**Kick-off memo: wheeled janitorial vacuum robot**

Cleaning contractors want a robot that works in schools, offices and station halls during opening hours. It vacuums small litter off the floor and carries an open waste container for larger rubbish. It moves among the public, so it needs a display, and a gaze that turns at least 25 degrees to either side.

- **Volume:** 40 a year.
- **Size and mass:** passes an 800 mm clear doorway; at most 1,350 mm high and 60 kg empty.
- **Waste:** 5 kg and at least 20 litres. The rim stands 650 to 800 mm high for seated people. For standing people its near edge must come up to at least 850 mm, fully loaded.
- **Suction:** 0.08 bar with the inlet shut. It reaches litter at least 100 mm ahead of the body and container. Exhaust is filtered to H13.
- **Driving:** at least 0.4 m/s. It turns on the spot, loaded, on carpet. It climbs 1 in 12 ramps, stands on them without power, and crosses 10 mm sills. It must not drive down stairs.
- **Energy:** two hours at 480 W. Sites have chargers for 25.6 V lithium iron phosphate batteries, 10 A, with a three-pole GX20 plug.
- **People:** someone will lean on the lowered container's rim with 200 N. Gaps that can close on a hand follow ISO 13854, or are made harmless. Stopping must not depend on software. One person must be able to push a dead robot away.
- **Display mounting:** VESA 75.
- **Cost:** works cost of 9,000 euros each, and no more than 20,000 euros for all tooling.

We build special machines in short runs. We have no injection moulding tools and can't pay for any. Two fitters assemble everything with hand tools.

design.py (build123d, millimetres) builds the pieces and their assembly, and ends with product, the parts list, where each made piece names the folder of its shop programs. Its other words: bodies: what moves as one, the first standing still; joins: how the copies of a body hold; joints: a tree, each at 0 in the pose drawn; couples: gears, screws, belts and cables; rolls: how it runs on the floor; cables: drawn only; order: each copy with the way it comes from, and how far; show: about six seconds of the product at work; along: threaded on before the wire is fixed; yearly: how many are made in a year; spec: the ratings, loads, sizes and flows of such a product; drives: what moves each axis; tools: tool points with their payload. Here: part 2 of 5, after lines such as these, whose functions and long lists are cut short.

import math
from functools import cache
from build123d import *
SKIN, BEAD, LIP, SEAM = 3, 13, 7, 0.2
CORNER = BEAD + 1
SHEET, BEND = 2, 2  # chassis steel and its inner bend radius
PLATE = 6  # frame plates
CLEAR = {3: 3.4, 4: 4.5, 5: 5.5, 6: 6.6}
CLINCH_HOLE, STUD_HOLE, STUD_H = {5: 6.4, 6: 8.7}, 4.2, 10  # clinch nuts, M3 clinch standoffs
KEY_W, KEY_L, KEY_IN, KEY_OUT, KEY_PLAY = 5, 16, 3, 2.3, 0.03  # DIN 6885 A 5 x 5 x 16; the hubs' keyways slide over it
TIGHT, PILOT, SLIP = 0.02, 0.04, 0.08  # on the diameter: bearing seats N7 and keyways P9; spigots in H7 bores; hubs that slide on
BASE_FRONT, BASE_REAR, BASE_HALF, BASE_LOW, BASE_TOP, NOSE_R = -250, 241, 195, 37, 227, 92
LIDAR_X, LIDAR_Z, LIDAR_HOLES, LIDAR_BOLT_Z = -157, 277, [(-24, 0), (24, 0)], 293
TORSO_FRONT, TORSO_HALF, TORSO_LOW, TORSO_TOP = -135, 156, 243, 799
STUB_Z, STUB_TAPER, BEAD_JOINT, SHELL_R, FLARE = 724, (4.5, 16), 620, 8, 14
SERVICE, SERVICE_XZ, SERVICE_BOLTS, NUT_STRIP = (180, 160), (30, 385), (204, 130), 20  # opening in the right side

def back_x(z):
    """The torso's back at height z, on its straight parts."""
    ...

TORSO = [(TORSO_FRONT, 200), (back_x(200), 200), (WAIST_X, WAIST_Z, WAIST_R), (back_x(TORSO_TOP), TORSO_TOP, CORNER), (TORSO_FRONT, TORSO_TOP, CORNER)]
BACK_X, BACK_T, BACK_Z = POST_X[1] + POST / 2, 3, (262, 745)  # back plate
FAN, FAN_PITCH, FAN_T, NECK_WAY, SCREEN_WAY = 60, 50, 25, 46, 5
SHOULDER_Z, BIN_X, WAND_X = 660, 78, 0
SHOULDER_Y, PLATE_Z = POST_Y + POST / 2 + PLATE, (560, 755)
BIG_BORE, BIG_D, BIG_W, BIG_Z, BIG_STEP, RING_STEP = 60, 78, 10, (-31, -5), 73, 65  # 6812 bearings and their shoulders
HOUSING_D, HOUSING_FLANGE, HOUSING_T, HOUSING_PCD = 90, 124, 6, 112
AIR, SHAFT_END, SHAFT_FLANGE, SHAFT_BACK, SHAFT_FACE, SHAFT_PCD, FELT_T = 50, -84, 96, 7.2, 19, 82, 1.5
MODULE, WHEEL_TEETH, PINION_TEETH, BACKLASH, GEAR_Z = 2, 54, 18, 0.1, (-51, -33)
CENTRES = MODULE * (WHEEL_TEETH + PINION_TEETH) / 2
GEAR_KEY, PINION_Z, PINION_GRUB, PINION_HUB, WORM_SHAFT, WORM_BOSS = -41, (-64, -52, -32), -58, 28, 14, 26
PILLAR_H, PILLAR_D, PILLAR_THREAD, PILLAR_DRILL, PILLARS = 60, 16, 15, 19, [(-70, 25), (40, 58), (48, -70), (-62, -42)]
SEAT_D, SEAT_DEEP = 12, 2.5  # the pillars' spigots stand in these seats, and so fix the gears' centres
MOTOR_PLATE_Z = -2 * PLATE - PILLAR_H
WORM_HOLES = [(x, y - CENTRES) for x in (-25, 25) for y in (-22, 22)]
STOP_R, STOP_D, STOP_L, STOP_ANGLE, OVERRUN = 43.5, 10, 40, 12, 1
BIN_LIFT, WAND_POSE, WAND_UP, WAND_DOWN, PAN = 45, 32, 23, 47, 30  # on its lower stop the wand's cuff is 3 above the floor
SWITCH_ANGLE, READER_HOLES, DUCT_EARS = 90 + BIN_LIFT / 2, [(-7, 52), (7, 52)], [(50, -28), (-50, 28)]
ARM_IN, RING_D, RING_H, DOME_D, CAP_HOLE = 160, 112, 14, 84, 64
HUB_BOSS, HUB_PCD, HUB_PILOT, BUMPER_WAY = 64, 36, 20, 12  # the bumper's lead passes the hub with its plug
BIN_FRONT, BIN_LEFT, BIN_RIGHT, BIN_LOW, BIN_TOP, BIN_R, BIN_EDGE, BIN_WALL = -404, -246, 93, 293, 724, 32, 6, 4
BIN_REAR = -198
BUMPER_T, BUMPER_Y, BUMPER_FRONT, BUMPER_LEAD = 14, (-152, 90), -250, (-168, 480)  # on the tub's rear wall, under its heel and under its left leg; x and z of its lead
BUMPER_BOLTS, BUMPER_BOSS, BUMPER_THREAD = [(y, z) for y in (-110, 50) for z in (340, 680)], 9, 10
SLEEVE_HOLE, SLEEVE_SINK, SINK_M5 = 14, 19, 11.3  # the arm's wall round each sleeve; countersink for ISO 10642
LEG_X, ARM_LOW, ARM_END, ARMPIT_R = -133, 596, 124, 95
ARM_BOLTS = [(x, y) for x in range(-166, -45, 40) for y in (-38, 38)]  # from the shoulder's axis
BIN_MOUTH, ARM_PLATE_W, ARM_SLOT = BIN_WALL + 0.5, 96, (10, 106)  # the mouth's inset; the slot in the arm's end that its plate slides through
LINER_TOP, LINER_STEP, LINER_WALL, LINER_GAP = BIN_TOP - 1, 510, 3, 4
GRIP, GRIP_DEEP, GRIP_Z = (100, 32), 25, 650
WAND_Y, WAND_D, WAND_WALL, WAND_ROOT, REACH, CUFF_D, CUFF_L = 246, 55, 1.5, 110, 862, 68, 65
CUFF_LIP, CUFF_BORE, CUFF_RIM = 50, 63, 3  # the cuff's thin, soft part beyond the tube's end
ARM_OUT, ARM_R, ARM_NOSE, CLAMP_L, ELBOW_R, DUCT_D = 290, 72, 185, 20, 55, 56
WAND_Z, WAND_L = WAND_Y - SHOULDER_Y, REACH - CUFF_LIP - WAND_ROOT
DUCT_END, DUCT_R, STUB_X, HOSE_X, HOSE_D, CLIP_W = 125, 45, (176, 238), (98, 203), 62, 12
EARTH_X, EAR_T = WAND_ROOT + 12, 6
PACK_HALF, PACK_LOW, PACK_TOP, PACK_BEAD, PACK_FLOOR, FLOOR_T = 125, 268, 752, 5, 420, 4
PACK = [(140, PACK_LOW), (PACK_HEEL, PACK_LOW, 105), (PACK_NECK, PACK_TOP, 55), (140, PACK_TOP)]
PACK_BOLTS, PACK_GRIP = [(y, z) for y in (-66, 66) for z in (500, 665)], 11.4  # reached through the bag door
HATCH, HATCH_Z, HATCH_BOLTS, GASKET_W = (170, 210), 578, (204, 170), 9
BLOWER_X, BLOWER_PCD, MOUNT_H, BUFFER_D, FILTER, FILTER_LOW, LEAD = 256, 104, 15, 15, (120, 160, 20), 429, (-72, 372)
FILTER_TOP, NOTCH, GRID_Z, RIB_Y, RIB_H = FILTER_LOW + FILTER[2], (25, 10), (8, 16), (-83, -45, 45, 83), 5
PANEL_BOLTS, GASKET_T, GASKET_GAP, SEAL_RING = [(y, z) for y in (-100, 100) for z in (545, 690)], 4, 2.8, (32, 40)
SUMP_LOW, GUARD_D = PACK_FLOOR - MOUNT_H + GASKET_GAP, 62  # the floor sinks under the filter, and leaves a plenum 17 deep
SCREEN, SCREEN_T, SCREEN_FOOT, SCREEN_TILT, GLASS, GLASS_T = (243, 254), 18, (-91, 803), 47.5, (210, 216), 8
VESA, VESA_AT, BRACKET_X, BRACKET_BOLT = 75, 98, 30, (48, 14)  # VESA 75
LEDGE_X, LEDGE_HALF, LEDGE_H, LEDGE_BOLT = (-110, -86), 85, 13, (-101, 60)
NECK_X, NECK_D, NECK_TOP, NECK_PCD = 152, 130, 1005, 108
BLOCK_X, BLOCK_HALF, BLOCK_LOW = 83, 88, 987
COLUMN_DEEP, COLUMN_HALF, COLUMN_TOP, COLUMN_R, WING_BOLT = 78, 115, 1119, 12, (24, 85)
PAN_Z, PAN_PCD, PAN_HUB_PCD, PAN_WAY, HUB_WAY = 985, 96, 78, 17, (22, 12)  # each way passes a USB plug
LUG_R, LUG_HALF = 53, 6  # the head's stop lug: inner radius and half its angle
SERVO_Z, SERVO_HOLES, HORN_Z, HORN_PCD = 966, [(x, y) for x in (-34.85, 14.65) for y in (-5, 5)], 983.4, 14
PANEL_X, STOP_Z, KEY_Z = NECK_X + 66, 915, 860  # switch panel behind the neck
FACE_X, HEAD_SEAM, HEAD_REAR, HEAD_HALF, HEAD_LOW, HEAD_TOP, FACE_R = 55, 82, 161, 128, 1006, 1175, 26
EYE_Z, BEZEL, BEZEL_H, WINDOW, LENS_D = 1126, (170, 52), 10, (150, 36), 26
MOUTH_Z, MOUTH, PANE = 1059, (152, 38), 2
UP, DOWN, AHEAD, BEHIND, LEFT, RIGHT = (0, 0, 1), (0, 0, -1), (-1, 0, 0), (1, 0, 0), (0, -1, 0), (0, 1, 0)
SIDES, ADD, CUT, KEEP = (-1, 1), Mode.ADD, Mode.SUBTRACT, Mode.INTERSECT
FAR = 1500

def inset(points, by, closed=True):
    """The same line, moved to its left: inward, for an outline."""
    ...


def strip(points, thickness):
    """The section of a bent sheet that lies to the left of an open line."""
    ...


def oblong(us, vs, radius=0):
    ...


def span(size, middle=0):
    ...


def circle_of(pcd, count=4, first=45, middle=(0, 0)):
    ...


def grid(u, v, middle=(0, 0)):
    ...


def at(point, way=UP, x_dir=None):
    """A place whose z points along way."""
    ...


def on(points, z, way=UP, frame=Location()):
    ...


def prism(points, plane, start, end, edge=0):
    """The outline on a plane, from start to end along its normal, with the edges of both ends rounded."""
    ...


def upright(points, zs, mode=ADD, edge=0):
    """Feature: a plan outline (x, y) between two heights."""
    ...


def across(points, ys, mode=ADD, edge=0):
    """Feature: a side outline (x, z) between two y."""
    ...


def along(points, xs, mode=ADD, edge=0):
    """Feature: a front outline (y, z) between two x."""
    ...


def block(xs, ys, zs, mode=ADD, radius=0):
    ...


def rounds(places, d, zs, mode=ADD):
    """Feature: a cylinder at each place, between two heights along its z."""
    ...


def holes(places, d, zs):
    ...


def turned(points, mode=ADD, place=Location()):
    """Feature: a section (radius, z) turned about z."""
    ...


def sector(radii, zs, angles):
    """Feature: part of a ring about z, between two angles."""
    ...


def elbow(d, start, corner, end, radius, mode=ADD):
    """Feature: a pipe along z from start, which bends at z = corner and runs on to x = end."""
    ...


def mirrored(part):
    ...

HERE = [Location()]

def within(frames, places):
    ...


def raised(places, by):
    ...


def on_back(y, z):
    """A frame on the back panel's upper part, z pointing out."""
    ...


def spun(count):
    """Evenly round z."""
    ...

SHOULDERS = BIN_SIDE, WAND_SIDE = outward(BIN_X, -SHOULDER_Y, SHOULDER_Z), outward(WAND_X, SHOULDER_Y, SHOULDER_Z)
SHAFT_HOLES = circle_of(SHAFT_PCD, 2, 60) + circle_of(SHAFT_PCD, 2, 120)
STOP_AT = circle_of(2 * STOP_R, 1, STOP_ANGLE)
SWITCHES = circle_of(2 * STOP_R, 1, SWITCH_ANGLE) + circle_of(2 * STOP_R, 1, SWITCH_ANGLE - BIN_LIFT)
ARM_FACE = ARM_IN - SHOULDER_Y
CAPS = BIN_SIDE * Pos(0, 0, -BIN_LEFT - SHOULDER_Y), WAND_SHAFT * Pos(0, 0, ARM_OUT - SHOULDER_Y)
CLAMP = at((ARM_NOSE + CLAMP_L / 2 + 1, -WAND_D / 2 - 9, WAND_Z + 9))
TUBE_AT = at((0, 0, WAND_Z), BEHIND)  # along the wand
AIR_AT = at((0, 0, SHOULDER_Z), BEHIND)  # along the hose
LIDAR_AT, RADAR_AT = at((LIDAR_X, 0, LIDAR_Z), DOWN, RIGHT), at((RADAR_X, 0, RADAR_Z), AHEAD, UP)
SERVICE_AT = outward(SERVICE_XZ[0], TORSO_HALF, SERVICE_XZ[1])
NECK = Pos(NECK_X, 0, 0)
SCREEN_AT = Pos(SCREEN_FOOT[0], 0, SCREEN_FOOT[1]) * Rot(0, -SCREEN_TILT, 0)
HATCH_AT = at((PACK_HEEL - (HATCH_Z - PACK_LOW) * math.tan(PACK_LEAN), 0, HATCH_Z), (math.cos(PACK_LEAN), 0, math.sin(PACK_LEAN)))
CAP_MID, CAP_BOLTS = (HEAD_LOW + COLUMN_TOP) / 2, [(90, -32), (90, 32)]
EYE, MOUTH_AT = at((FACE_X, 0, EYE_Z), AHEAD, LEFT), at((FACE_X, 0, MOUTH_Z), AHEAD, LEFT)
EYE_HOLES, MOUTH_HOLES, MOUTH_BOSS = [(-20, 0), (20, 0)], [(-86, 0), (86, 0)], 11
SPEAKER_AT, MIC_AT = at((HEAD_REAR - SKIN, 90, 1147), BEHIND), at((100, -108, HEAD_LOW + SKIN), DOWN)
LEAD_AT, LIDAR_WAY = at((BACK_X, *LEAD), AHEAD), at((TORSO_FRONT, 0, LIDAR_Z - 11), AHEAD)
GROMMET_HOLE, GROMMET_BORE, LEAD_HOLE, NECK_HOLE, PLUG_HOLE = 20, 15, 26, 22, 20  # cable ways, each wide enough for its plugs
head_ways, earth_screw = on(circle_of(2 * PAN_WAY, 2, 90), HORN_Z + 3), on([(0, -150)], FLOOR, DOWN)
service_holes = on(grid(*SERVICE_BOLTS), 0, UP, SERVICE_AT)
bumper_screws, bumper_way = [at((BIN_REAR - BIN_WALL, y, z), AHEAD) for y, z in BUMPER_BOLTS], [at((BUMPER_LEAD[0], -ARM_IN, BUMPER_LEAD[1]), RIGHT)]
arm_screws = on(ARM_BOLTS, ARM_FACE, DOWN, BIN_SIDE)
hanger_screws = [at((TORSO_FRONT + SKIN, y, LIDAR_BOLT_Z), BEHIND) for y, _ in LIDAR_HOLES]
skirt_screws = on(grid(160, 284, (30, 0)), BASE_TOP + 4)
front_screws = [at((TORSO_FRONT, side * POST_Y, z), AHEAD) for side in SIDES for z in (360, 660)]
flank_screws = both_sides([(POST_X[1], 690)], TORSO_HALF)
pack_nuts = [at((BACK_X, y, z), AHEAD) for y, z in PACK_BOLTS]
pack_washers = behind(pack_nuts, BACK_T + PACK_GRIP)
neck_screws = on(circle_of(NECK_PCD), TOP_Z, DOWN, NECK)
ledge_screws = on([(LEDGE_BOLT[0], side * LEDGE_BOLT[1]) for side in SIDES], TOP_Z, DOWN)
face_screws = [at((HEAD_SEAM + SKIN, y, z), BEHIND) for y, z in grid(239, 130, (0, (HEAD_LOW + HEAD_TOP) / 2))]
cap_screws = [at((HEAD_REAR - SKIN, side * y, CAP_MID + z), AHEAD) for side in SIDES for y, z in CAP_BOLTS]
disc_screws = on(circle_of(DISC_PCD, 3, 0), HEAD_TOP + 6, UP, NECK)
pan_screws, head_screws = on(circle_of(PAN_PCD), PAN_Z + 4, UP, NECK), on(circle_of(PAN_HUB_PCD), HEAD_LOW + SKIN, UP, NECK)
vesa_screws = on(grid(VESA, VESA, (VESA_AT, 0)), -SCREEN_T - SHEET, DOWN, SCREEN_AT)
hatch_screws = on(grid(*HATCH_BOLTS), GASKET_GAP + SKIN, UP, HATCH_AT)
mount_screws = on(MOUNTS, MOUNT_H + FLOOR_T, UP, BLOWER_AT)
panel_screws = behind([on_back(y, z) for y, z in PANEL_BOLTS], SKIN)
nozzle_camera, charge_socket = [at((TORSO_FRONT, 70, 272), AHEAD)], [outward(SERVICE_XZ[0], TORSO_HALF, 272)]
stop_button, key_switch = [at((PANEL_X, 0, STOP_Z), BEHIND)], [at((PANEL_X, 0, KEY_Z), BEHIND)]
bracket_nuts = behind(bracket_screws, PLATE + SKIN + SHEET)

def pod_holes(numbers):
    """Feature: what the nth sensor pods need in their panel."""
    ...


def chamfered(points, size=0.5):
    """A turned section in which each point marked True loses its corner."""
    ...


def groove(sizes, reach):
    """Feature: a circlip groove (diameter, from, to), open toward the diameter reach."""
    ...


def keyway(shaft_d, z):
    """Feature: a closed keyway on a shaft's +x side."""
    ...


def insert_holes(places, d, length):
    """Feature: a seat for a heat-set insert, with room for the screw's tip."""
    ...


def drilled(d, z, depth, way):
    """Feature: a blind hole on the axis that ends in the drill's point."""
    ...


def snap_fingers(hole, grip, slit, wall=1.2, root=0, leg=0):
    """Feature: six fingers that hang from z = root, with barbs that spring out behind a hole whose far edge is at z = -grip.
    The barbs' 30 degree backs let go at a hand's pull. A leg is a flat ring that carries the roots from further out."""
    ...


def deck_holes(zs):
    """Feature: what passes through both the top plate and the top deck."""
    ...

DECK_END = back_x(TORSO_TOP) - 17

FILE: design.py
@cache
def bead_cage():
    """All beads round the torso's top and down its back, with lips under the panels."""
    flat, under = TORSO_HALF - BEAD, TORSO_TOP - BEAD
    with BuildPart() as cage:
        across(TORSO, span(2 * TORSO_HALF), edge=BEAD)
        for side in SIDES:
            across(inset(TORSO, BEAD), (side * (TORSO_HALF - SKIN), side * FAR), CUT)
        block((TORSO_FRONT + CORNER, DECK_END), span(2 * flat), (TORSO_TOP - SKIN, FAR), CUT)
        block((100, FAR), span(2 * flat), (0, under - 4), CUT)
        block((-FAR, TORSO_FRONT + CORNER), span(FAR), (0, under), CUT)
        across(inset(TORSO, SKIN), span(2 * (TORSO_HALF - SKIN)), edge=BEAD - SKIN)
        across(inset(TORSO, 2 * SKIN), span(2 * (TORSO_HALF - 2 * SKIN)), CUT, BEAD - 2 * SKIN)
        across(inset(TORSO, BEAD + LIP), span(FAR), CUT)
        block((TORSO_FRONT + BEAD + LIP, DECK_END - LIP), span(2 * (flat - LIP)), (under, FAR), CUT)
        block(span(FAR), span(2 * (flat - LIP)), (0, under - 4 - LIP), CUT)
        block((-FAR, 100), span(FAR), (0, under - LIP), CUT)
    return cage.part


@cache
def make_crown_bead():
    with BuildPart() as crown:
        add(bead_cage())
        block(span(FAR), span(FAR), (BEAD_JOINT, FAR), KEEP)  # the beads below are prints of their own
    return crown.part


@cache
def make_back_bead_right():
    with BuildPart() as bead:
        add(bead_cage())
        block(span(FAR), (0, FAR), (TORSO_LOW, BEAD_JOINT), KEEP)
    return bead.part


@cache
def make_back_bead_left():
    return mirrored(make_back_bead_right())


def corner_notch(play):
    """The room for a corner bead, in that bead's frame; it narrows toward its lower end."""
    line = [(STUB_TAPER[0] - play, STUB_Z), (2 * BEAD, STUB_Z), (2 * BEAD, TORSO_TOP), (-play, TORSO_TOP), (-play, STUB_Z + STUB_TAPER[1])]
    return prism(line, Plane.XZ, -FAR, FAR) & prism(line, Plane.YZ, -FAR, FAR)


@cache
def make_corner_bead():
    """Sits in a notch at the shell's front corner; the axis is the middle of its curve."""
    top, inner = TORSO_TOP - BEAD - SEAM, BEAD - SKIN
    with BuildPart() as bead:
        upright(strip([(BEAD, 0), (BEAD, BEAD, BEAD), (0, BEAD)], SKIN), (STUB_Z, top))
        add(corner_notch(0), mode=KEEP)
        upright(strip([(inner, -LIP), (inner, inner, inner), (-LIP, inner)], 2), (STUB_Z - LIP, top - LIP - 0.5))
    return bead.part


SERVICE_LINE = oblong(span(SERVICE[0]), span(SERVICE[1]), 15)


@cache
def make_torso_shell():
    with BuildPart() as shell:
        upright(strip([(300, TORSO_HALF), (TORSO_FRONT, TORSO_HALF, SHELL_R), (TORSO_FRONT, -TORSO_HALF, SHELL_R), (300, -TORSO_HALF)], SKIN), (TORSO_LOW, TORSO_TOP - BEAD - SEAM))
        across([(-FAR, TORSO[0][1]), *[p[:2] if k != 1 else p for k, p in enumerate(inset(TORSO, BEAD + SEAM)[1:4])], (-FAR, TORSO_TOP)], span(FAR), KEEP)
        block((back_x(TORSO_TOP) - 18, FAR), span(FAR), (TORSO_TOP - BEAD - 1.5, FAR), CUT)
        add([place * corner_notch(SEAM) for place in corner_beads], mode=CUT)
        holes(SHOULDERS, SHAFT_FLANGE + 8, (0, 30))
        holes(front_screws + flank_screws, CLEAR[5], (-SKIN, 0))  # behind bin and arms
        holes(nozzle_camera, 18.3, (-SKIN, 0))  # behind the bin, as are the lidar and the pods' windows
        holes([LIDAR_WAY], PLUG_HOLE, (-SKIN, 0))
        holes(hanger_screws, CLEAR[3], (-SKIN, 0))
        pod_holes((0, 1))
        add(SERVICE_AT * prism(SERVICE_LINE, Plane.XY, -SKIN, 0), mode=CUT)  # on the right side
        holes(service_holes, CLEAR[5], (-SKIN, 0))
        holes(charge_socket, 20.3, (-SKIN, 0))  # GX20
    return shell.part


@cache
def make_service_cover():
    """Fuses and plugs are reached behind it. Cooling air comes in through its slots and its filter mat."""
    with BuildPart() as cover:
        block(span(SERVICE_BOLTS[0] + 18), span(SERVICE[1] + 16), (0, SKIN), radius=12)
        with BuildSketch():
            with GridLocations(76, 13, 2, 10):
                SlotOverall(66, 5)
        extrude(amount=SKIN, mode=CUT)
        holes(on(grid(*SERVICE_BOLTS), 0), CLEAR[5], (0, SKIN))
    return cover.part


@cache
def make_nut_strip():
    """Lies behind the shell with two clinch nuts, so that the service cover's screws turn in metal."""
    with BuildPart() as backing:
        block(span(NUT_STRIP), span(SERVICE_BOLTS[1] + NUT_STRIP), (0, SHEET), radius=4)
        holes(on([(0, side * SERVICE_BOLTS[1] / 2) for side in SIDES], 0), CLINCH_HOLE[5], (0, SHEET))
    return backing.part


@cache
def make_lidar_hanger():
    """The lidar hangs under it, and scans the way ahead below the bin, 250 above the floor."""
    front, roof, top = LIDAR_X - 15, LIDAR_Z + SKIN, LIDAR_BOLT_Z + 8
    with BuildPart() as hanger:
        block((front, TORSO_FRONT), span(2 * LIDAR_HOLES[1][0] + 9), (LIDAR_Z, roof))
        for y, _ in LIDAR_HOLES:
            across([(front, roof), (TORSO_FRONT, roof), (TORSO_FRONT, top), (TORSO_FRONT - 9, top)], span(9, y))
        holes(on(LIDAR_HOLES, 0, UP, LIDAR_AT), 2.3, (-7.5, 0))
        holes(hanger_screws, 2.3, (-SKIN - 7.5, 0))
    return hanger.part


@cache
def make_back_panel():
    low, high = TORSO_LOW + 1.5, TORSO_TOP - BEAD - 5
    with BuildPart() as panel:
        across(strip([(back_x(low), low), TORSO[2], (back_x(high), high)], SKIN), span(2 * (TORSO_HALF - BEAD - SEAM)))
        holes([on_back(0, SHOULDER_Z)], DUCT_D + 5, span(10))
        holes([on_back(y, z) for y, z in PACK_BOLTS], 21, span(10))
        holes([LEAD_AT], GROMMET_BORE + 1, (-30, 0))
        holes(panel_screws, 4, (-SKIN, 0))
    return panel.part


@cache
def make_top_deck():
    zs = (TORSO_TOP - SKIN, TORSO_TOP)
    with BuildPart() as deck:
        block((TORSO_FRONT + CORNER + SEAM, DECK_END - SEAM), span(2 * (TORSO_HALF - BEAD - SEAM)), zs)
        deck_holes(zs)
        holes(on(grid(FAN_PITCH, FAN_PITCH), 0, UP, NECK), 6, zs)
    return deck.part


@cache
def make_skirt():
    rear, low = back_x(TORSO_LOW), BASE_TOP + 2
    plan = oblong((TORSO_FRONT, rear), span(2 * TORSO_HALF))

    def flared(a, b):
        """Section between two faces: a hollow curve down to a thin lip, over a shadow gap."""
        out = FLARE - 0.5
        return [(a - out, low), (b + out, low), (b + out, low + 2), (b + 3, low + 5.5, 12), (b, TORSO_LOW), (a, TORSO_LOW), (a - 3, low + 5.5, 12), (a - out, low + 2)]

    with BuildPart() as skirt:
        across(flared(TORSO_FRONT, rear), span(FAR))
        along(flared(-TORSO_HALF, TORSO_HALF), span(FAR), KEEP)
        upright(inset(plan, -4), (BASE_TOP, low))
        upright(inset(oblong((TORSO_FRONT, 400), span(2 * TORSO_HALF), SHELL_R), SKIN), (TORSO_LOW, TORSO_LOW + LIP))  # lip behind the shell
        block((rear - 28, FAR), span(FAR), (TORSO_LOW, FAR), CUT)
        upright(inset(oblong((TORSO_FRONT, rear), span(2 * TORSO_HALF), 10), 5.5), (0, FAR), CUT)
        for place in skirt_screws:
            block(span(20, place.position.X), (place.position.Y * 0.94, place.position.Y * 1.07), (BASE_TOP, place.position.Z))
        holes(skirt_screws, CLEAR[5], (-5, 0))
    return skirt.part


# ---------------------------------------------------------------- shoulders

BIG_CLIP = (57, GEAR_Z[0] - 2.15, GEAR_Z[0])  # DIN 471 groove
BIG_SEAT, GEAR_SEAT = BIG_D - TIGHT, BIG_BORE - SLIP
SHOULDER_HOUSING = chamfered([(BIG_SEAT / 2, BIG_Z[0], True), ((HOUSING_D - PILOT) / 2, BIG_Z[0], True), ((HOUSING_D - PILOT) / 2, 0), (HOUSING_FLANGE / 2, 0, True), (HOUSING_FLANGE / 2, HOUSING_T, True), (BIG_SEAT / 2, HOUSING_T, True),
                              (BIG_SEAT / 2, BIG_Z[1]), (BIG_STEP / 2, BIG_Z[1]), (BIG_STEP / 2, BIG_Z[0] + BIG_W), (BIG_SEAT / 2, BIG_Z[0] + BIG_W)])
SHOULDER_SHAFT = chamfered([(AIR / 2, SHAFT_END, True), (GEAR_SEAT / 2, SHAFT_END, True), (GEAR_SEAT / 2, BIG_Z[0] - 1), (BIG_BORE / 2, BIG_Z[0]), (BIG_BORE / 2, BIG_Z[1] + BIG_W), (RING_STEP / 2, BIG_Z[1] + BIG_W),
                            (RING_STEP / 2, SHAFT_BACK), (SHAFT_FLANGE / 2, SHAFT_BACK, True), (SHAFT_FLANGE / 2, SHAFT_FACE, True), (AIR / 2, SHAFT_FACE, True)], 0.8)
WHEEL_BLANK = chamfered([(BIG_BORE / 2, GEAR_Z[0], True), (MODULE * (WHEEL_TEETH + 2) / 2, GEAR_Z[0]), (MODULE * (WHEEL_TEETH + 2) / 2, GEAR_Z[1]), (RING_STEP / 2 + 2, GEAR_Z[1]), (RING_STEP / 2 + 2, BIG_Z[0]), (BIG_BORE / 2, BIG_Z[0], True)])
PINION_BLANK = chamfered([(WORM_SHAFT / 2, PINION_Z[0], True), (PINION_HUB / 2, PINION_Z[0], True), (PINION_HUB / 2, PINION_Z[1]), (MODULE * (PINION_TEETH + 2) / 2, PINION_Z[1]), (MODULE * (PINION_TEETH + 2) / 2, PINION_Z[2]), (WORM_SHAFT / 2, PINION_Z[2], True)])
ARM_HUB = chamfered([(BUMPER_WAY / 2, SHAFT_FACE - 3), (AIR / 2 - 0.03, SHAFT_FACE - 3, True), (AIR / 2 - 0.03, SHAFT_FACE), (SHAFT_FLANGE / 2, SHAFT_FACE, True), (SHAFT_FLANGE / 2, ARM_FACE - 1.5, True), (HUB_BOSS / 2, ARM_FACE - 1.5),
                     (HUB_BOSS / 2, ARM_FACE + BIN_WALL, True), (HUB_PILOT / 2, ARM_FACE + BIN_WALL), (HUB_PILOT / 2, ARM_FACE + BIN_WALL + 4, True), (BUMPER_WAY / 2, ARM_FACE + BIN_WALL + 4)])
RING_GAP, SPIGOT_L = BIG_Z[1] - BIG_Z[0] - BIG_W, SEAT_DEEP - 0.5
RING_SPACER = chamfered([(BIG_BORE / 2 + 0.1, 0, True), (RING_STEP / 2, 0), (RING_STEP / 2, RING_GAP), (BIG_BORE / 2 + 0.1, RING_GAP, True)], 0.3)
PILLAR = chamfered([(0, -SPIGOT_L), ((SEAT_D - PILOT) / 2, -SPIGOT_L, True), ((SEAT_D - PILOT) / 2, 0), (PILLAR_D / 2, 0, True),
                    (PILLAR_D / 2, PILLAR_H, True), ((SEAT_D - PILOT) / 2, PILLAR_H), ((SEAT_D - PILOT) / 2, PILLAR_H + SPIGOT_L, True), (0, PILLAR_H + SPIGOT_L)], 0.4)
FLAG_AT = circle_of(2 * STOP_R, 1, SWITCH_ANGLE - 180)


@cache
def make_shoulder_housing():
    with BuildPart() as housing:
        turned(SHOULDER_HOUSING)
        with PolarLocations(HOUSING_PCD / 2, 4, 45):
            Hole(CLEAR[5] / 2)
    return housing.part


@cache
def make_shoulder_shaft():
    with BuildPart() as shaft:
        turned(SHOULDER_SHAFT)
        groove(BIG_CLIP, BIG_D)
        keyway(BIG_BORE, GEAR_KEY)  # a small key suits the thin wall; when the bin's limiter slips it bears 64 MPa here and 86 in the gear
        holes(on(SHAFT_HOLES, 0), 5, (SHAFT_BACK, SHAFT_FACE))  # M5
    return shaft.part


@cache
def make_ring_spacer():
    """Backs the outer bearing's inner ring while the shaft is pressed through."""
    with BuildPart() as spacer:
        turned(RING_SPACER)
    return spacer.part


@cache
def make_pillar():
    with BuildPart() as pillar:
        turned(PILLAR)
        for z, way in ((-SPIGOT_L, 1), (PILLAR_H + SPIGOT_L, -1)):
            drilled(5, z, PILLAR_DRILL, way)
            holes(HERE, 6, (z, z + way * PILLAR_THREAD))  # M6
    return pillar.part


@cache
def make_felt_ring():  # drawn before it is squeezed
    with BuildPart() as ring:
        with BuildSketch():
            Circle(SHAFT_FLANGE / 2)
            Circle(BIG_D / 2 + 1, mode=CUT)
        extrude(amount=FELT_T)
    return ring.part


def teeth(count):
    """Involute teeth of 20 degrees, the first one on +x."""
    pitch = MODULE * count / 2
    base, tip, root = pitch * math.cos(math.radians(20)), pitch + MODULE, pitch - 1.25 * MODULE

    def half(r):
        angle = math.acos(min(1, base / r))
        return (math.pi * MODULE / 2 - BACKLASH) / (2 * pitch) + math.tan(math.radians(20)) - math.radians(20) - math.tan(angle) + angle

    def point(r, angle):
        return Vector(r * math.cos(angle), r * math.sin(angle))

    start, step, edges = max(base, root), 2 * math.pi / count, []
    for k in range(count):
        rise, fall = ([point(r, k * step + side * half(r)) for r in (start, (start + tip) / 2, tip)] for side in SIDES)
        edges += [Edge.make_three_point_arc(*rise), Edge.make_three_point_arc(rise[2], point(tip, k * step), fall[2]), Edge.make_three_point_arc(*fall[::-1])]
        feet = point(root, k * step + half(start)), point(root, (k + 1) * step - half(start))
        edges.append(Edge.make_three_point_arc(feet[0], point(root, (k + 0.5) * step), feet[1]))
        if start > root:
            edges += [Edge.make_line(fall[0], feet[0]), Edge.make_line(feet[1], point(start, (k + 1) * step - half(start)))]
    return Face(Wire(edges))


def gear(blank, count, bore, zs):
    """Feature: teeth on a turned blank, and a keyway through its bore."""
    turned([(min(r, MODULE * (count - 2.5) / 2 - 1), z) for r, z in blank])
    add(Solid.extrude(Pos(0, 0, zs[0]) * teeth(count).cut(Face(Wire.make_circle(bore / 2 + 3))), (0, 0, zs[1] - zs[0])))
    block((0, bore / 2 + KEY_OUT), span(KEY_W + KEY_PLAY), span(FAR), CUT)


@cache
def make_gear_wheel():
    with BuildPart() as wheel:
        gear(WHEEL_BLANK, WHEEL_TEETH, BIG_BORE, GEAR_Z)
        holes(on(STOP_AT, 0), STOP_D - 2 * TIGHT, GEAR_Z)
        holes(on(FLAG_AT, 0), 5, GEAR_Z)  # M5, for the steel screw head that the bin's limit switches sense
    return wheel.part


@cache
def make_pinion():
    with BuildPart() as pinion:
        gear(PINION_BLANK, PINION_TEETH, WORM_SHAFT, PINION_Z[1:])
        holes([at((0, 0, PINION_GRUB), RIGHT)], 5, (0, PINION_HUB))  # M5
    return pinion.part


@cache
def make_motor_plate():
    """Serves both shoulders: one arc slot stops the wand, the other the bin. Lowered, each rests on its slot's end."""
    with BuildPart() as plate:
        upright([(-80, 36, 10), (-72, -52, 10), (-34, -104, 10), (34, -104, 10), (57, -76, 10), (57, 68, 10), (-22, 68, 10)], (0, PLATE))
        with BuildSketch():
            for start, end in ((-WAND_DOWN, WAND_UP + OVERRUN), (180 - BIN_LIFT - OVERRUN, 180)):
                SlotArc(Edge.make_circle(STOP_R, start_angle=STOP_ANGLE + start, end_angle=STOP_ANGLE + end), STOP_D + 0.6)
            Circle(BIG_BORE / 2 + 1.5)
            with Locations((0, -CENTRES)):
                Circle(WORM_BOSS / 2)  # H7
        extrude(amount=PLATE, mode=CUT)
        holes(on(PILLARS + WORM_HOLES, 0), CLEAR[6], (0, PLATE))
        holes(on(PILLARS, PLATE), SEAT_D, (-SEAT_DEEP, 0))
        holes(on(DUCT_EARS, 0), 4, (0, PLATE))  # M4
        holes(on(READER_HOLES, 0), CLEAR[3], (0, PLATE))
        holes(on(SWITCHES, 0), 8, (0, PLATE))  # M8 x 1
    return plate.part


@cache
def make_shoulder_ring():
    r, seat = RING_D / 2, DOME_D / 2
    with BuildPart() as ring:
        snap_fingers(CAP_HOLE, BIN_WALL + 0.3, 20, wall=1.6, root=RING_H - 5.5, leg=7)  # the bin's moulded wall varies by 0.3
        turned([(seat - 4, 0), (r, 0), (r, RING_H, 9), (seat + SEAM, RING_H), (seat + SEAM, RING_H - 3), (seat - 4, RING_H - 3)])
        pilot = [(26, -BIN_WALL), (CAP_HOLE / 2 - 1, -BIN_WALL), (CAP_HOLE / 2 - SEAM, 1 - BIN_WALL), (CAP_HOLE / 2 - SEAM, 0), (seat, 0), (seat, RING_H - 4), (26, RING_H - 4)]
        add([turn * prism(pilot, Plane.XZ, *span(6)) for turn in spun(6)])  # stiff pilots between the fingers take a knock
        block(span(8), (-r, 6 - r), (0, 1.5), CUT)  # pry notch underneath
    return ring.part


@cache
def make_shoulder_dome():
    r = DOME_D / 2
    with BuildPart() as dome:
        turned([(r - 2, -3), (r, -3), (r, r, r), (0, r), (0, r - 2), (r - 2, r - 2, r - 2)])
    return dome.part


# ---------------------------------------------------------------- bin

TUB = [(BIN_FRONT, BIN_LEFT, BIN_R), (BIN_REAR, BIN_LEFT, 16), (BIN_REAR, BIN_RIGHT, 16), (BIN_FRONT, BIN_RIGHT, BIN_R)]
LINER = inset([(x, y, BIN_R) for x, y, _ in TUB], BIN_MOUTH + LINER_GAP)
LINER_EDGE, GRIP_EDGE = 8, 6
ARM_PLATE_Z = ARM_FACE + BIN_WALL
SLOT_AT, SLOT_LINE = at((ARM_END, -ARM_IN - BIN_WALL - ARM_SLOT[0] / 2, SHOULDER_Z), BEHIND), oblong(span(ARM_SLOT[0]), span(ARM_SLOT[1]), 4.5)
SLEEVE_D, SLEEVE_RIM = SLEEVE_HOLE - 0.1, 0.4
ARM_SLEEVE = [(CLEAR[5] / 2, -BIN_WALL), (SLEEVE_D / 2, -BIN_WALL), (SLEEVE_D / 2, (SLEEVE_D - SLEEVE_SINK) / 2), (SLEEVE_SINK / 2 - SLEEVE_RIM, -SLEEVE_RIM), (SLEEVE_SINK / 2 - SLEEVE_RIM, 0), (CLEAR[5] / 2, 0)]


def bin_body(wall):
    """Tub and arm as one closed body, wall inside their outer face."""
    plan = [TUB[0], (ARM_END + 50, BIN_LEFT), (ARM_END + 50, -ARM_IN), (BIN_REAR, -ARM_IN, BIN_EDGE), TUB[2], TUB[3]]
    side = [(BIN_FRONT - 50, BIN_LOW), (LEG_X, BIN_LOW, 12), (LEG_X, ARM_LOW, ARMPIT_R), (ARM_END, ARM_LOW, 18), (ARM_END, BIN_TOP, 10), (BIN_FRONT - 50, BIN_TOP)]
    with BuildPart() as body:
        upright(inset(plan, wall), (0, FAR))
        across(inset(side, wall), span(FAR), KEEP)
        fillet(body.edges().filter_by(Axis.Y).group_by(Axis.X)[0], BIN_EDGE - wall)  # runs on round all edges
    return body.part

@cache
def make_bin():
    with BuildPart() as tub:
        add(bin_body(0))
        add(bin_body(BIN_WALL), mode=CUT)
        upright(inset(TUB, BIN_MOUTH), (BIN_TOP - BIN_EDGE, FAR), CUT)
        add(SLOT_AT * prism(SLOT_LINE, Plane.XY, -2 * BIN_WALL, 0), mode=CUT)
        holes([BIN_SIDE], HUB_BOSS + 1, (0, ARM_PLATE_Z + 1))
        holes([CAPS[0]], CAP_HOLE, span(4 * BIN_WALL))
        with Locations(*arm_screws):
            CounterSinkHole(SLEEVE_HOLE / 2, SLEEVE_SINK / 2, BIN_WALL + 1, counter_sink_angle=90)
        holes(bumper_screws, BUMPER_BOSS + 0.5, (-BIN_WALL, 0))
        holes(bumper_way, BUMPER_WAY, (-BIN_WALL, 0))
    return tub.part


@cache
def make_arm_sleeve():
    """Lies flush in the arm's wall, 4 clear of the torso. Its screw clamps it to the arm plate, metal on metal;
    the wall hangs on its shank and under its cone, at 5 MPa when 200 N lean on the rim."""
    with BuildPart() as sleeve:
        turned(ARM_SLEEVE)
        CounterSinkHole(CLEAR[5] / 2, SINK_M5 / 2, counter_sink_angle=90)
    return sleeve.part


@cache
def make_bumper():  # bought
    """25 N open its contact and cut all drives; the gap then closes 3 more, which its foam takes up."""
    rear, low = BIN_REAR + BUMPER_T, BIN_LOW - BUMPER_T
    with BuildPart() as bumper:
        across([(BUMPER_FRONT, low, BIN_EDGE), (rear, low, BIN_EDGE + BUMPER_T), (rear, BIN_TOP, BIN_EDGE), (BIN_REAR, BIN_TOP), (BIN_REAR, BIN_LOW), (BUMPER_FRONT, BIN_LOW)], BUMPER_Y)
        across([(BUMPER_FRONT, low, BIN_EDGE), (LEG_X, low, BIN_EDGE), (LEG_X, BIN_LOW), (BUMPER_FRONT, BIN_LOW)], (BIN_LEFT + BIN_EDGE, BUMPER_Y[0]))  # under the left leg
        block((rear, LEG_X + 1), (-ARM_IN - 1, BUMPER_Y[0]), (low, BIN_LOW), CUT)  # clears the torso
        rounds(bumper_screws, BUMPER_BOSS, (-BIN_WALL, 0))  # metal bosses, as long as the wall is thick
        holes(bumper_screws, 5, (-BUMPER_THREAD, 0))
    return bumper.part


def liner_body(wall):
    """A step halfway up keeps its sides flat. Each side is dished inward, and fingers hook under these ledges."""
    grip = oblong(span(GRIP[0], (BIN_FRONT + BIN_REAR) / 2), span(GRIP[1], GRIP_Z), 12)
    with BuildPart() as body:
        upright(inset(LINER, wall), (LINER_STEP + wall, LINER_TOP - wall), edge=LINER_EDGE - wall)
        upright(inset(LINER, wall + 4), (BIN_LOW + BIN_WALL + wall, LINER_STEP + 50), edge=LINER_EDGE - wall)
        for y in (LINER[0][1], LINER[2][1]):
            across(inset(grip, -wall), span(2 * (GRIP_DEEP + wall), y), CUT, GRIP_EDGE + wall)
        fillet([edge for face in body.faces().filter_by(Plane.XZ) for wire in face.inner_wires() for edge in wire.edges()], GRIP_EDGE - wall)
    return body.part


@cache
def make_liner():
    """Reaches the bin's rim, and so closes off the hollow arm."""
    with BuildPart() as liner:
        add(liner_body(0))
        add(liner_body(LINER_WALL), mode=CUT)
        upright(inset(LINER, LINER_WALL + 1), (LINER_TOP - LINER_EDGE, FAR), CUT)
    return liner.part


@cache
def make_arm_hub():
    with BuildPart() as hub:
        turned(ARM_HUB)
        with Locations(*on(SHAFT_HOLES, ARM_FACE - 1.5)):
            CounterSinkHole(CLEAR[5] / 2, SINK_M5 / 2, counter_sink_angle=90)
        with PolarLocations(HUB_PCD / 2, 4, 45):
            Hole(6 / 2)  # M6
    return hub.part


@cache
def make_arm_plate():  # inside the arm
    with BuildPart() as plate:
        block((ARM_BOLTS[0][0] - 10, ARM_END - BIN_X - 1), span(ARM_PLATE_W), (0, PLATE), radius=4)  # its tail lies in the arm's slot
        block((-152, -56), span(48), (0, PLATE), CUT, 12)
        holes(HERE, HUB_PILOT + 0.3, (0, PLATE))
        holes(on(circle_of(HUB_PCD), 0), CLEAR[6], (0, PLATE))
        holes(on(ARM_BOLTS, 0), 5, (0, PLATE))  # M5
    return plate.part


# ---------------------------------------------------------------- wand

WAND_ARM = [(-ARM_R, -ARM_R, ARM_R), (WAND_ROOT, -ARM_R, 40), (ARM_NOSE, -42, 14), (ARM_NOSE, 42, 14), (WAND_ROOT, ARM_R, 40), (-ARM_R, ARM_R, ARM_R)]
O_RING, O_RING_Z = (56, 2), SHAFT_FACE + 0.75
CUFF_SEAT = CUFF_L - CUFF_LIP
CUFF = [(WAND_D / 2 + 0.05, 0, True), (CUFF_D / 2, 0, True), (CUFF_D / 2 - 0.7, CUFF_L, 2), (AIR / 2 + 0.2, CUFF_L, 2), (AIR / 2 + 0.2, CUFF_L - CUFF_RIM), (CUFF_BORE / 2, CUFF_L - CUFF_RIM, 1),
        (CUFF_BORE / 2, CUFF_SEAT + 2, 2), (WAND_D / 2 - WAND_WALL, CUFF_SEAT + 1), (WAND_D / 2 - WAND_WALL, CUFF_SEAT), (WAND_D / 2 + 0.05, CUFF_SEAT)]


@cache
def make_wand_arm():
    out, end = ARM_OUT - SHOULDER_Y, ARM_NOSE + CLAMP_L + 2
    with BuildPart() as arm:
        upright(WAND_ARM, (ARM_FACE, out), edge=6)
        upright(inset(WAND_ARM, 2.5), (ARM_FACE + SKIN, out - 2.5), CUT, 3.5)
        rounds(HERE, SHAFT_PCD + 20, (out - BIN_WALL, out))
        turned([(0, SHAFT_FACE), (SHAFT_FLANGE / 2 + SEAM, SHAFT_FACE), (SHAFT_FLANGE / 2 + SEAM, SHAFT_FACE - 2.4), (SHAFT_FLANGE / 2 + 0.8, SHAFT_FACE - 3), (SHAFT_FLANGE / 2 + 2.5, SHAFT_FACE - 3), (SHAFT_FLANGE / 2 + 2.5, ARM_FACE), (0, ARM_FACE)])
        elbow(DUCT_D, ARM_FACE, WAND_Z, WAND_ROOT, ELBOW_R)  # air passage
        rounds([TUBE_AT], WAND_D + 7, (WAND_ROOT - SKIN, end))
        block((ARM_NOSE + 2, end), (CLAMP.position.Y - 7, -WAND_D / 2), span(18, WAND_Z))
        turned([(0, WAND_ROOT), (WAND_D / 2 + 0.15, WAND_ROOT), (WAND_D / 2 + 0.15, end - 1), (WAND_D / 2 + 1, end), (0, end)], CUT, TUBE_AT)
        elbow(AIR, 0, WAND_Z, end, ELBOW_R, CUT)
        block((ARM_NOSE + 0.5, FAR), (-FAR, 0), span(2, WAND_Z), CUT)  # the clamp's slits
        block((ARM_NOSE + 0.5, ARM_NOSE + 2), (-FAR, 0), span(FAR), CUT)
        holes([Pos(EARTH_X, 0, WAND_Z)], 2.2, (-WAND_D, 0))  # the earth lead's bare end is pinched under the wand
        holes([CLAMP], CLEAR[5], (-9, 0))
        holes([CLAMP], 6, (-18, -9))
        turned(oblong((O_RING[0] / 2 - 0.4, O_RING[0] / 2 + 2.4), (SHAFT_FACE, SHAFT_FACE + 1.5)), CUT)
        holes(on(SHAFT_HOLES, 0), CLEAR[5], (SHAFT_FACE, ARM_FACE + SKIN))
        holes(on(SHAFT_HOLES, out), 10, (-BIN_WALL, 0))  # for the driver, under the ring
        holes(HERE, CAP_HOLE, (out - BIN_WALL, out))
    return arm.part


@cache
def make_wand():
    with BuildPart() as wand:
        with BuildSketch():
            Circle(WAND_D / 2)
            Circle(WAND_D / 2 - WAND_WALL, mode=CUT)
        extrude(amount=WAND_L)
    return wand.part


@cache
def make_cuff():
    """Its lip folds back over a mat's edge or a sill with less than 50 N, which is 150 MPa in the stop pin.
    With the wand on its stop the tube ends 43 above the floor, higher than the base's underside."""
    with BuildPart() as cuff:
        turned(chamfered(CUFF, 1))
    return cuff.part


DUCT_SEAL = (BIG_BORE, 72, 8)


@cache
def make_suction_duct():
    face, seat, neck = MOTOR_PLATE_Z, MOTOR_PLATE_Z - DUCT_SEAL[2] - 1, SHAFT_END - 3
    with BuildPart() as duct:
        with BuildSketch(Plane.XY.offset(face)):
            SlotCenterPoint((0, 0), DUCT_EARS[0], 14)
        extrude(amount=-EAR_T)
        turned([(0, face), (39, face), (39, seat - 3), (BIG_BORE / 2 + 4, neck), (0, neck)])
        elbow(DUCT_D, seat, -SHOULDER_Y, -DUCT_END, DUCT_R)
        turned([(0, face), (DUCT_SEAL[1] / 2 + 0.6, face), (DUCT_SEAL[1] / 2 - 0.25, face - 0.8), (DUCT_SEAL[1] / 2 - 0.25, seat), (BIG_BORE / 2 + 1, seat), (BIG_BORE / 2 + 1, SHAFT_END - 1), (0, SHAFT_END - 1)], CUT)
        elbow(AIR, face, -SHOULDER_Y, -DUCT_END - 1, DUCT_R, CUT)
        chamfer(duct.faces().sort_by(Axis.X)[0].outer_wire().edges(), 1)
        turned(oblong(span(STOP_D + 2, STOP_R), (face - 1.5, face)), CUT)  # clears the stop pin
        holes(on(DUCT_EARS, face), CLEAR[4], (-EAR_T, 0))
    return duct.part


# ---------------------------------------------------------------- vacuum pack


def pack_body(wall, ys, edge=0):
    """The pack's side outline between two y, wall inside its outer face."""
    return prism(inset(PACK, wall), Plane.XZ, -ys[0], -ys[1], edge) - prism(inset(TORSO, -wall), Plane.XZ, -FAR, FAR)


@cache
def pack_wrap():
    """The band round the pack, with a rebate for each side panel."""
    with BuildPart() as wrap:
        add(pack_body(0, span(2 * PACK_HALF), 3))
        add(pack_body(SKIN, span(2 * (PACK_HALF - 2 * SKIN))), mode=CUT)
        add(pack_body(PACK_BEAD + LIP, span(FAR)), mode=CUT)
        for side in SIDES:
            add(pack_body(PACK_BEAD, (side * (PACK_HALF - SKIN), side * FAR)), mode=CUT)
    return wrap.part


@cache
def make_canister():
    top = PACK_FLOOR + FLOOR_T
    pocket = oblong(span(FILTER[0], BLOWER_X), span(FILTER[1]), 4)
    with BuildPart() as canister:
        add(pack_wrap())
        block(span(FAR), span(FAR), (PACK_FLOOR, FAR), KEEP)
        add(pack_body(1, span(2 * (PACK_HALF - SKIN))) & prism(oblong(span(FAR), span(FAR)), Plane.XY, PACK_FLOOR, top))
        upright(inset(pocket, -2.5), (SUMP_LOW, FILTER_TOP))
        upright(pocket, (FILTER_LOW, FILTER_TOP), CUT)
        block(span(NOTCH[0], BLOWER_X), span(FILTER[1] + 6), (FILTER_TOP - NOTCH[1], FILTER_TOP), CUT)  # for the fingers
        for y in RIB_Y:  # they hold the bag off the wall
            add(on_back(y, HATCH_Z + 20) * prism(oblong(span(2.5), span(260)), Plane.XY, 1, SKIN + RIB_H))
        upright(inset(pocket, 3), (SUMP_LOW + FLOOR_T, FILTER_LOW), CUT)  # plenum: 35 L/s reach the guard at 10 m/s
        rounds(mount_screws, BUFFER_D + 9, (SUMP_LOW - top, 0))  # the blower's buffers stand in these towers
        holes(mount_screws, BUFFER_D + 3, (SUMP_LOW - top, -FLOOR_T))
        with BuildSketch(Plane.XY.offset(SUMP_LOW)):  # guard over the blower's inlet
            with Locations((BLOWER_X, 0)):
                Circle(GUARD_D / 2)
                with GridLocations(10, 0, 6, 1):
                    Rectangle(2, GUARD_D, mode=CUT)
        extrude(amount=FLOOR_T, mode=CUT)
        holes(mount_screws, CLEAR[4], (-FLOOR_T, 0))
        for place, (y, z) in zip(pack_nuts, PACK_BOLTS):
            rounds([place], 18, (-BACK_T, BACK_X - back_x(z) - SKIN))
        holes(pack_washers, CLEAR[6], (-PACK_GRIP, 0))
        holes(pack_washers, 13, (0, 50))
        rounds(panel_screws, 9, (-SKIN - 13, -SKIN))
        holes(panel_screws, 2.7, (-SKIN - 11.5, 0))
        turned([(0, STUB_X[0]), (DUCT_D / 2 - 1.5, STUB_X[0]), (DUCT_D / 2 + 1, STUB_X[0] + 6), (DUCT_D / 2 + 1, STUB_X[0] + 18), (DUCT_D / 2, STUB_X[0] + 20),
                (DUCT_D / 2, STUB_X[1] - 2), (DUCT_D / 2 - 1, STUB_X[1]), (0, STUB_X[1])], ADD, AIR_AT)  # its bead stretches the hose by 5%
        holes([AIR_AT], AIR, STUB_X)
        add(HATCH_AT * prism(oblong(span(HATCH[0]), span(HATCH[1]), 15), Plane.XY, -SKIN - 1, 1), mode=CUT)
        rounds(hatch_screws, 11, (-SKIN - 12, -SKIN))  # the door stops on these
        insert_holes(raised(hatch_screws, -SKIN), 4, 8)
    return canister.part


@cache
def make_bag_grid():
    """Holds the bag off the filter, so that air leaves the bag all round. It stands on the filter pocket's rim."""
    rim = FILTER[1] / 2 + 2.5
    with BuildPart() as grate:
        block(span(FILTER[0] + 2), span(2 * rim), GRID_Z, radius=2)
        with BuildSketch():
            with GridLocations(20, 20.3, 6, 8):
                Rectangle(18, 18.3)
        extrude(amount=GRID_Z[1], mode=CUT)
        for side in SIDES:
            block(span(FILTER[0] - 2), (side * (rim - 6), side * rim), (0, GRID_Z[1]))  # rails, which also keep the filter down
            block(span(NOTCH[0] - 1), (side * (rim - 1.8), side * rim), (2 - NOTCH[1], GRID_Z[0]))  # lies in the finger notch
    return grate.part


@cache
def make_blower_housing():
    with BuildPart() as housing:
        add(pack_wrap())
        block(span(FAR), span(FAR), (0, PACK_FLOOR), KEEP)
        for side in SIDES:  # ties across the open top
            add(pack_body(1, (side * (PACK_HALF - 13), side * (PACK_HALF - SKIN))) & prism(oblong(span(FAR), span(FAR)), Plane.XY, PACK_FLOOR - 8, PACK_FLOOR))
        along(oblong(span(164), (PACK_LOW + 16, PACK_FLOOR - 16), 12), (0, 215), CUT)  # the blower comes out here; the back panel closes it
        with BuildSketch(Plane.XY.offset(PACK_LOW)):  # exhaust
            with Locations((250, 0)), GridLocations(11, 70, 6, 3):
                SlotOverall(60, 5, rotation=90)
        extrude(amount=20, mode=CUT)
    return housing.part


@cache
def make_pack_side():
    with BuildPart() as side:
        add(pack_body(PACK_BEAD + SEAM, span(SKIN)))
    return side.part


@cache
def make_bag_door():
    with BuildPart() as door:
        block(span(HATCH_BOLTS[0] + 18), span(HATCH[1] + 24), (0, SKIN), radius=18)
        holes(on(grid(*HATCH_BOLTS), 0), CLEAR[4], (0, SKIN))
    return door.part


@cache
def make_door_gasket():  # drawn before it is squeezed
    opening = oblong(span(HATCH[0] + 2), span(HATCH[1] + 2), 16)
    with BuildPart() as gasket:
        upright(inset(opening, -GASKET_W), (0, GASKET_T))
        upright(opening, (0, GASKET_T), CUT)
    return gasket.part


@cache
def make_blower_seal():  # drawn before it is squeezed
    with BuildPart() as seal:
        turned(oblong(SEAL_RING, (0, GASKET_T)))
    return seal.part


# ---------------------------------------------------------------- screen

SCREEN_LINE = oblong((0, SCREEN[0]), span(SCREEN[1]), 14)
GLASS_LINE = oblong(span(GLASS[0], SCREEN[0] / 2), span(GLASS[1]), 4)


@cache
def make_screen_housing():
    places = on(grid(VESA, VESA, (VESA_AT, 0)), -SCREEN_T, DOWN)
    with BuildPart() as housing:
        upright(SCREEN_LINE, (-SCREEN_T, 0), edge=1)
        upright(oblong((16, SCREEN[0] - SKIN), span(SCREEN[1] - 2 * SKIN), 11), (SKIN - SCREEN_T, -SKIN), CUT)
        upright(inset(GLASS_LINE, -1.1), (-GLASS_T, 0), CUT)
        for side in SIDES:  # foam tape holds the display on these ribs
            block((16, SCREEN[0] - SKIN), span(8, side * 90), (-SCREEN_T, -GLASS_T))
        rounds(places, 11, (GLASS_T - SCREEN_T, 0))
        holes(places, 5, (GLASS_T - SCREEN_T, 0))  # M4 inserts
        holes([Pos(VESA_AT, 0, -SCREEN_T)], LEAD_HOLE, (0, SKIN))
        add(SCREEN_AT.inverse() * prism(oblong(span(FAR), span(FAR)), Plane.XY, 0, TORSO_TOP), mode=CUT)  # its foot stands on the deck
    return housing.part


@cache
def make_screen_bracket():
    low = (SCREEN_AT * Pos(VESA_AT - 50, 0, -SCREEN_T)).position
    ridge = low.Z + (BRACKET_X - low.X) * math.tan(math.radians(SCREEN_TILT))
    line = [(BRACKET_BOLT[0] + 12, TORSO_TOP + SHEET), (BRACKET_X, TORSO_TOP + SHEET, BEND), (BRACKET_X, ridge, BEND + SHEET), (low.X, low.Z)]
    with BuildPart() as bracket:
        across(strip(line, SHEET), span(50))
        add(SCREEN_AT * prism(oblong(span(100, VESA_AT), span(96), 6), Plane.XY, -SCREEN_T - SHEET, -SCREEN_T))
        holes(vesa_screws, CLEAR[4], (-SHEET, 0))
        holes([SCREEN_AT * Pos(VESA_AT, 0, -SCREEN_T)], LEAD_HOLE, (-SHEET, 0))
        holes(bracket_nuts, CLINCH_HOLE[5], (-SHEET, 0))
    return bracket.part


@cache
def make_ledge():
    with BuildPart() as ledge:
        block(LEDGE_X, span(2 * LEDGE_HALF), (TORSO_TOP, TORSO_TOP + LEDGE_H), radius=7)
        fillet(ledge.faces().sort_by(Axis.Z)[-1].edges(), 5)
        add(SCREEN_AT * prism(inset(SCREEN_LINE, -SEAM), Plane.XY, -2 * SCREEN_T, SEAM), mode=CUT)
        insert_holes(raised(ledge_screws, -PLATE - SKIN), 4, 8)
    return ledge.part


# ---------------------------------------------------------------- neck, about its own axis

PAN_TOP = PAN_Z + BIG_W
PAN_CLIP = (57, PAN_Z - 2.15, PAN_Z)  # DIN 471 groove
PAN_HOUSING = chamfered([(BIG_SEAT / 2, PAN_Z, True), (52, PAN_Z, True), (52, PAN_Z + 4, True), (43, PAN_Z + 4), (43, PAN_TOP + 3, True), (BIG_STEP / 2, PAN_TOP + 3, True), (BIG_STEP / 2, PAN_TOP), (BIG_SEAT / 2, PAN_TOP)])
PAN_HUB = chamfered([(4, HORN_Z), (AIR / 2, HORN_Z), (AIR / 2, PAN_Z - 6, True), (BIG_BORE / 2, PAN_Z - 6, True), (BIG_BORE / 2, PAN_TOP), (RING_STEP / 2, PAN_TOP), (RING_STEP / 2, HEAD_LOW - 6), (44, HEAD_LOW - 6, True), (44, HEAD_LOW, True),
                     (AIR / 2 + 3, HEAD_LOW), (AIR / 2 + 3, HEAD_LOW + 2, True), (AIR / 2, HEAD_LOW + 2, True), (AIR / 2, HORN_Z + 3), (4, HORN_Z + 3)])
HUB_WAY_LINE = oblong(span(HUB_WAY[0]), span(HUB_WAY[1]), HUB_WAY[1] / 2)


def at_neck(places):
    return within([NECK.inverse()], places)


@cache
def make_neck_post():
    r, panel = NECK_D / 2, PANEL_X - NECK_X
    front = oblong((BLOCK_X - NECK_X, -COLUMN_DEEP / 2 - SEAM), span(2 * BLOCK_HALF), 2)
    with BuildPart() as neck:
        upright(front, (BLOCK_LOW, NECK_TOP))
        upright(inset(front, SKIN), (BLOCK_LOW, NECK_TOP - SKIN), CUT)
        rounds(HERE, NECK_D, (TORSO_TOP, NECK_TOP))
        along(oblong(span(48), (KEY_Z - 26, STOP_Z + 28), 8), (0, panel))  # switch panel
        holes(HERE, NECK_D - 2 * SKIN, (TORSO_TOP, NECK_TOP))
        along(oblong(span(42), (KEY_Z - 23, STOP_Z + 25), 5), (0, panel - SKIN), CUT)
        holes(at_neck(stop_button + key_switch), 22.3, span(10))
        for z in (STOP_Z, KEY_Z):  # IEC 60947-5-1 notch against turning
            block(span(10, panel), span(3.2), (z, z + 13), CUT)
        with BuildSketch(Plane.YZ):  # vents
            with Locations((0, 885)), GridLocations(76, 64, 2, 2), GridLocations(7, 0, 3, 1):
                SlotOverall(56, 4, rotation=90)
        extrude(amount=r, mode=CUT)
        with BuildSketch(Plane.XY.offset(TORSO_TOP)):
            with PolarLocations(NECK_PCD / 2 + 1.5, 4, 45):
                RectangleRounded(16, 14, 3)
        extrude(amount=12)
        insert_holes(at_neck(raised(neck_screws, -PLATE - SKIN)), 5, 8)
        block(span(NECK_D - 5), span(28), (SERVO_Z - 9, SERVO_Z))  # the servo's bridge
        block((-30.6, 10.4), span(20.6), (SERVO_Z - 9, SERVO_Z), CUT)
        block((0, 12.5), span(4), (SERVO_Z - 9, SERVO_Z), CUT)  # for its lead
        holes(on(SERVO_HOLES, SERVO_Z), 2.7, (-9, 0))
        rounds(HERE, NECK_D - 2, (PAN_Z - 4, PAN_Z))
        rounds(on(circle_of(PAN_PCD), PAN_Z), 11, (-11, 0))
        insert_holes(on(circle_of(PAN_PCD), PAN_Z), 4, 8)
        for side in SIDES:  # the head's stops
            sector((LUG_R, r - 1), (PAN_Z, NECK_TOP - 1), [side * (PAN + OVERRUN + LUG_HALF + wide) for wide in (0, 16)])
        holes(HERE, BIG_STEP + 1, (PAN_Z - 11, PAN_Z))
        block((-41, 0), span(22), (PAN_Z - 4, PAN_Z), CUT, 2)  # the servo goes in here
    return neck.part


def column_block(xs, zs, hollow):
    """Feature: part of the column's slab beside the post, hollow between two x."""
    plan = oblong(span(COLUMN_DEEP), (0, COLUMN_HALF), COLUMN_R)
    upright(plan, zs)
    block(xs, span(FAR), span(FAR), KEEP)
    add(prism(inset(plan, 2.5), Plane.XY, zs[0] + 2.5, zs[1] - 2.5) & prism(oblong(hollow, span(FAR)), Plane.XY, -FAR, FAR), mode=CUT)
    holes(HERE, NECK_D + 2 * SEAM, span(FAR))


@cache
def make_column_wing():
    feet = on([(side * WING_BOLT[0], WING_BOLT[1]) for side in SIDES], 0, DOWN)
    with BuildPart() as wing:
        column_block(span(FAR), (0, NECK_TOP - TORSO_TOP), span(FAR))
        rounds(feet, 11, (-12, 0))
        insert_holes(feet, 4, 8)
    return wing.part


@cache
def make_column_cap():
    """The column's top, behind the head; it turns with the head."""
    front = HEAD_REAR - NECK_X
    feet = [at((front, y, z), AHEAD) for y, z in CAP_BOLTS]
    with BuildPart() as cap:
        column_block((front, FAR), span(COLUMN_TOP - HEAD_LOW), (front + 2.5, FAR))
        rounds(feet, 8, (-9, 0))
        holes(feet, 2.3, (-8, 0))
    return cap.part


@cache
def make_pan_housing():
    with BuildPart() as housing:
        turned(PAN_HOUSING)
        holes(on(circle_of(PAN_PCD), PAN_Z), CLEAR[4], (0, 4))
    return housing.part


@cache
def make_pan_hub():
    with BuildPart() as hub:
        turned(PAN_HUB)
        groove(PAN_CLIP, BIG_D)
        holes(on(circle_of(PAN_HUB_PCD), HEAD_LOW), 4, (-6, 0))  # M4
        holes(on(circle_of(HORN_PCD, 2, 0), HORN_Z), CLEAR[3], (0, 3))
        add([place * prism(HUB_WAY_LINE, Plane.XY, -3, 0) for place in head_ways], mode=CUT)
    return hub.part


# ---------------------------------------------------------------- head

HEAD = [(FACE_X, -HEAD_HALF, FACE_R), (HEAD_REAR, -HEAD_HALF, 1), (HEAD_REAR, HEAD_HALF, 1), (FACE_X, HEAD_HALF, FACE_R)]
MOUTH_LINE = oblong(span(MOUTH[0]), span(MOUTH[1]), 13)
WINDOW_LINE = oblong(span(WINDOW[0]), span(WINDOW[1]), 6)


@cache
def make_head_face():
    with BuildPart() as face:
        upright(HEAD, (HEAD_LOW, HEAD_TOP))
        upright(inset(HEAD, SKIN), (HEAD_LOW + SKIN, HEAD_TOP - SKIN), CUT)
        rounds(face_screws, 12, (-SKIN - 12, -SKIN))
        upright(oblong((FACE_X, HEAD_SEAM), span(FAR)), (HEAD_LOW, HEAD_TOP), KEEP)
        upright(HEAD, (HEAD_LOW, HEAD_TOP), KEEP)
        for z in (HEAD_LOW + SKIN + 1, HEAD_TOP - SKIN - 1):  # tongues that locate it in the shell
            block((HEAD_SEAM - 5, HEAD_SEAM), span(100), span(2, z))
            block((HEAD_SEAM, HEAD_SEAM + 3), span(100), span(1.6, z))
        holes(face_screws, 2.3, (-SKIN - 11, 0))
        add(MOUTH_AT * prism(inset(MOUTH_LINE, -3), Plane.XY, -2 * PANE - 1, -1))
        add(MOUTH_AT * prism(inset(MOUTH_LINE, -SEAM), Plane.XY, -PANE, 0), mode=CUT)
        add(MOUTH_AT * prism(inset(MOUTH_LINE, 3), Plane.XY, -10, 0), mode=CUT)
        rounds(on(MOUTH_HOLES, 0, UP, MOUTH_AT), 8, (-MOUTH_BOSS, -1))
        holes(on(MOUTH_HOLES, 0, UP, MOUTH_AT), 2.3, (-MOUTH_BOSS, -SKIN))
        holes([EYE], LENS_D + 0.4, (-SKIN, 0))
        holes(on(EYE_HOLES, 0, UP, EYE), CLEAR[3], (-SKIN, 0))
        pod_holes((4,))  # the fill sensor looks through the camera's dark window
    return face.part


@cache
def make_head_shell():
    zs, inside = (HEAD_LOW, HEAD_TOP), (HEAD_LOW + SKIN, HEAD_TOP - SKIN)
    with BuildPart() as shell:
        upright(HEAD, zs)
        rounds([NECK], NECK_D, zs)
        upright(inset(HEAD, SKIN), inside, CUT)
        holes([NECK], NECK_D - 2 * SKIN, inside)
        block((HEAD_SEAM, FAR), span(FAR), zs, KEEP)
        for place in face_screws:
            block((HEAD_SEAM, HEAD_SEAM + SKIN), span(14, place.position.Y), span(14, place.position.Z))
        holes(face_screws + cap_screws, CLEAR[3], (-SKIN, 0))
        holes(face_screws, 7, (10, 100))  # for the driver
        holes([NECK], AIR + 6.3, (HEAD_LOW, inside[0]))
        holes(head_screws, CLEAR[4], (-SKIN, 0))
        with Locations(NECK):  # stop lug, on a pad
            sector((LUG_R, NECK_D / 2 - SKIN - 1), (HEAD_LOW - 9, HEAD_LOW), span(2 * LUG_HALF))
            sector((LUG_R - 8, NECK_D / 2 - 1), (inside[0], inside[0] + 4), span(5 * LUG_HALF))
        holes([NECK], 90, (inside[1], HEAD_TOP))
        rounds(disc_screws, 9, (-16, -6))
        holes(disc_screws, 2.3, (-15, 0))
        holes(on(circle_of(24, 12) + circle_of(12, 6) + [(0, 0)], 0, UP, SPEAKER_AT), 4, (0, SKIN))
        holes([MIC_AT], 2, (0, SKIN))
    return shell.part
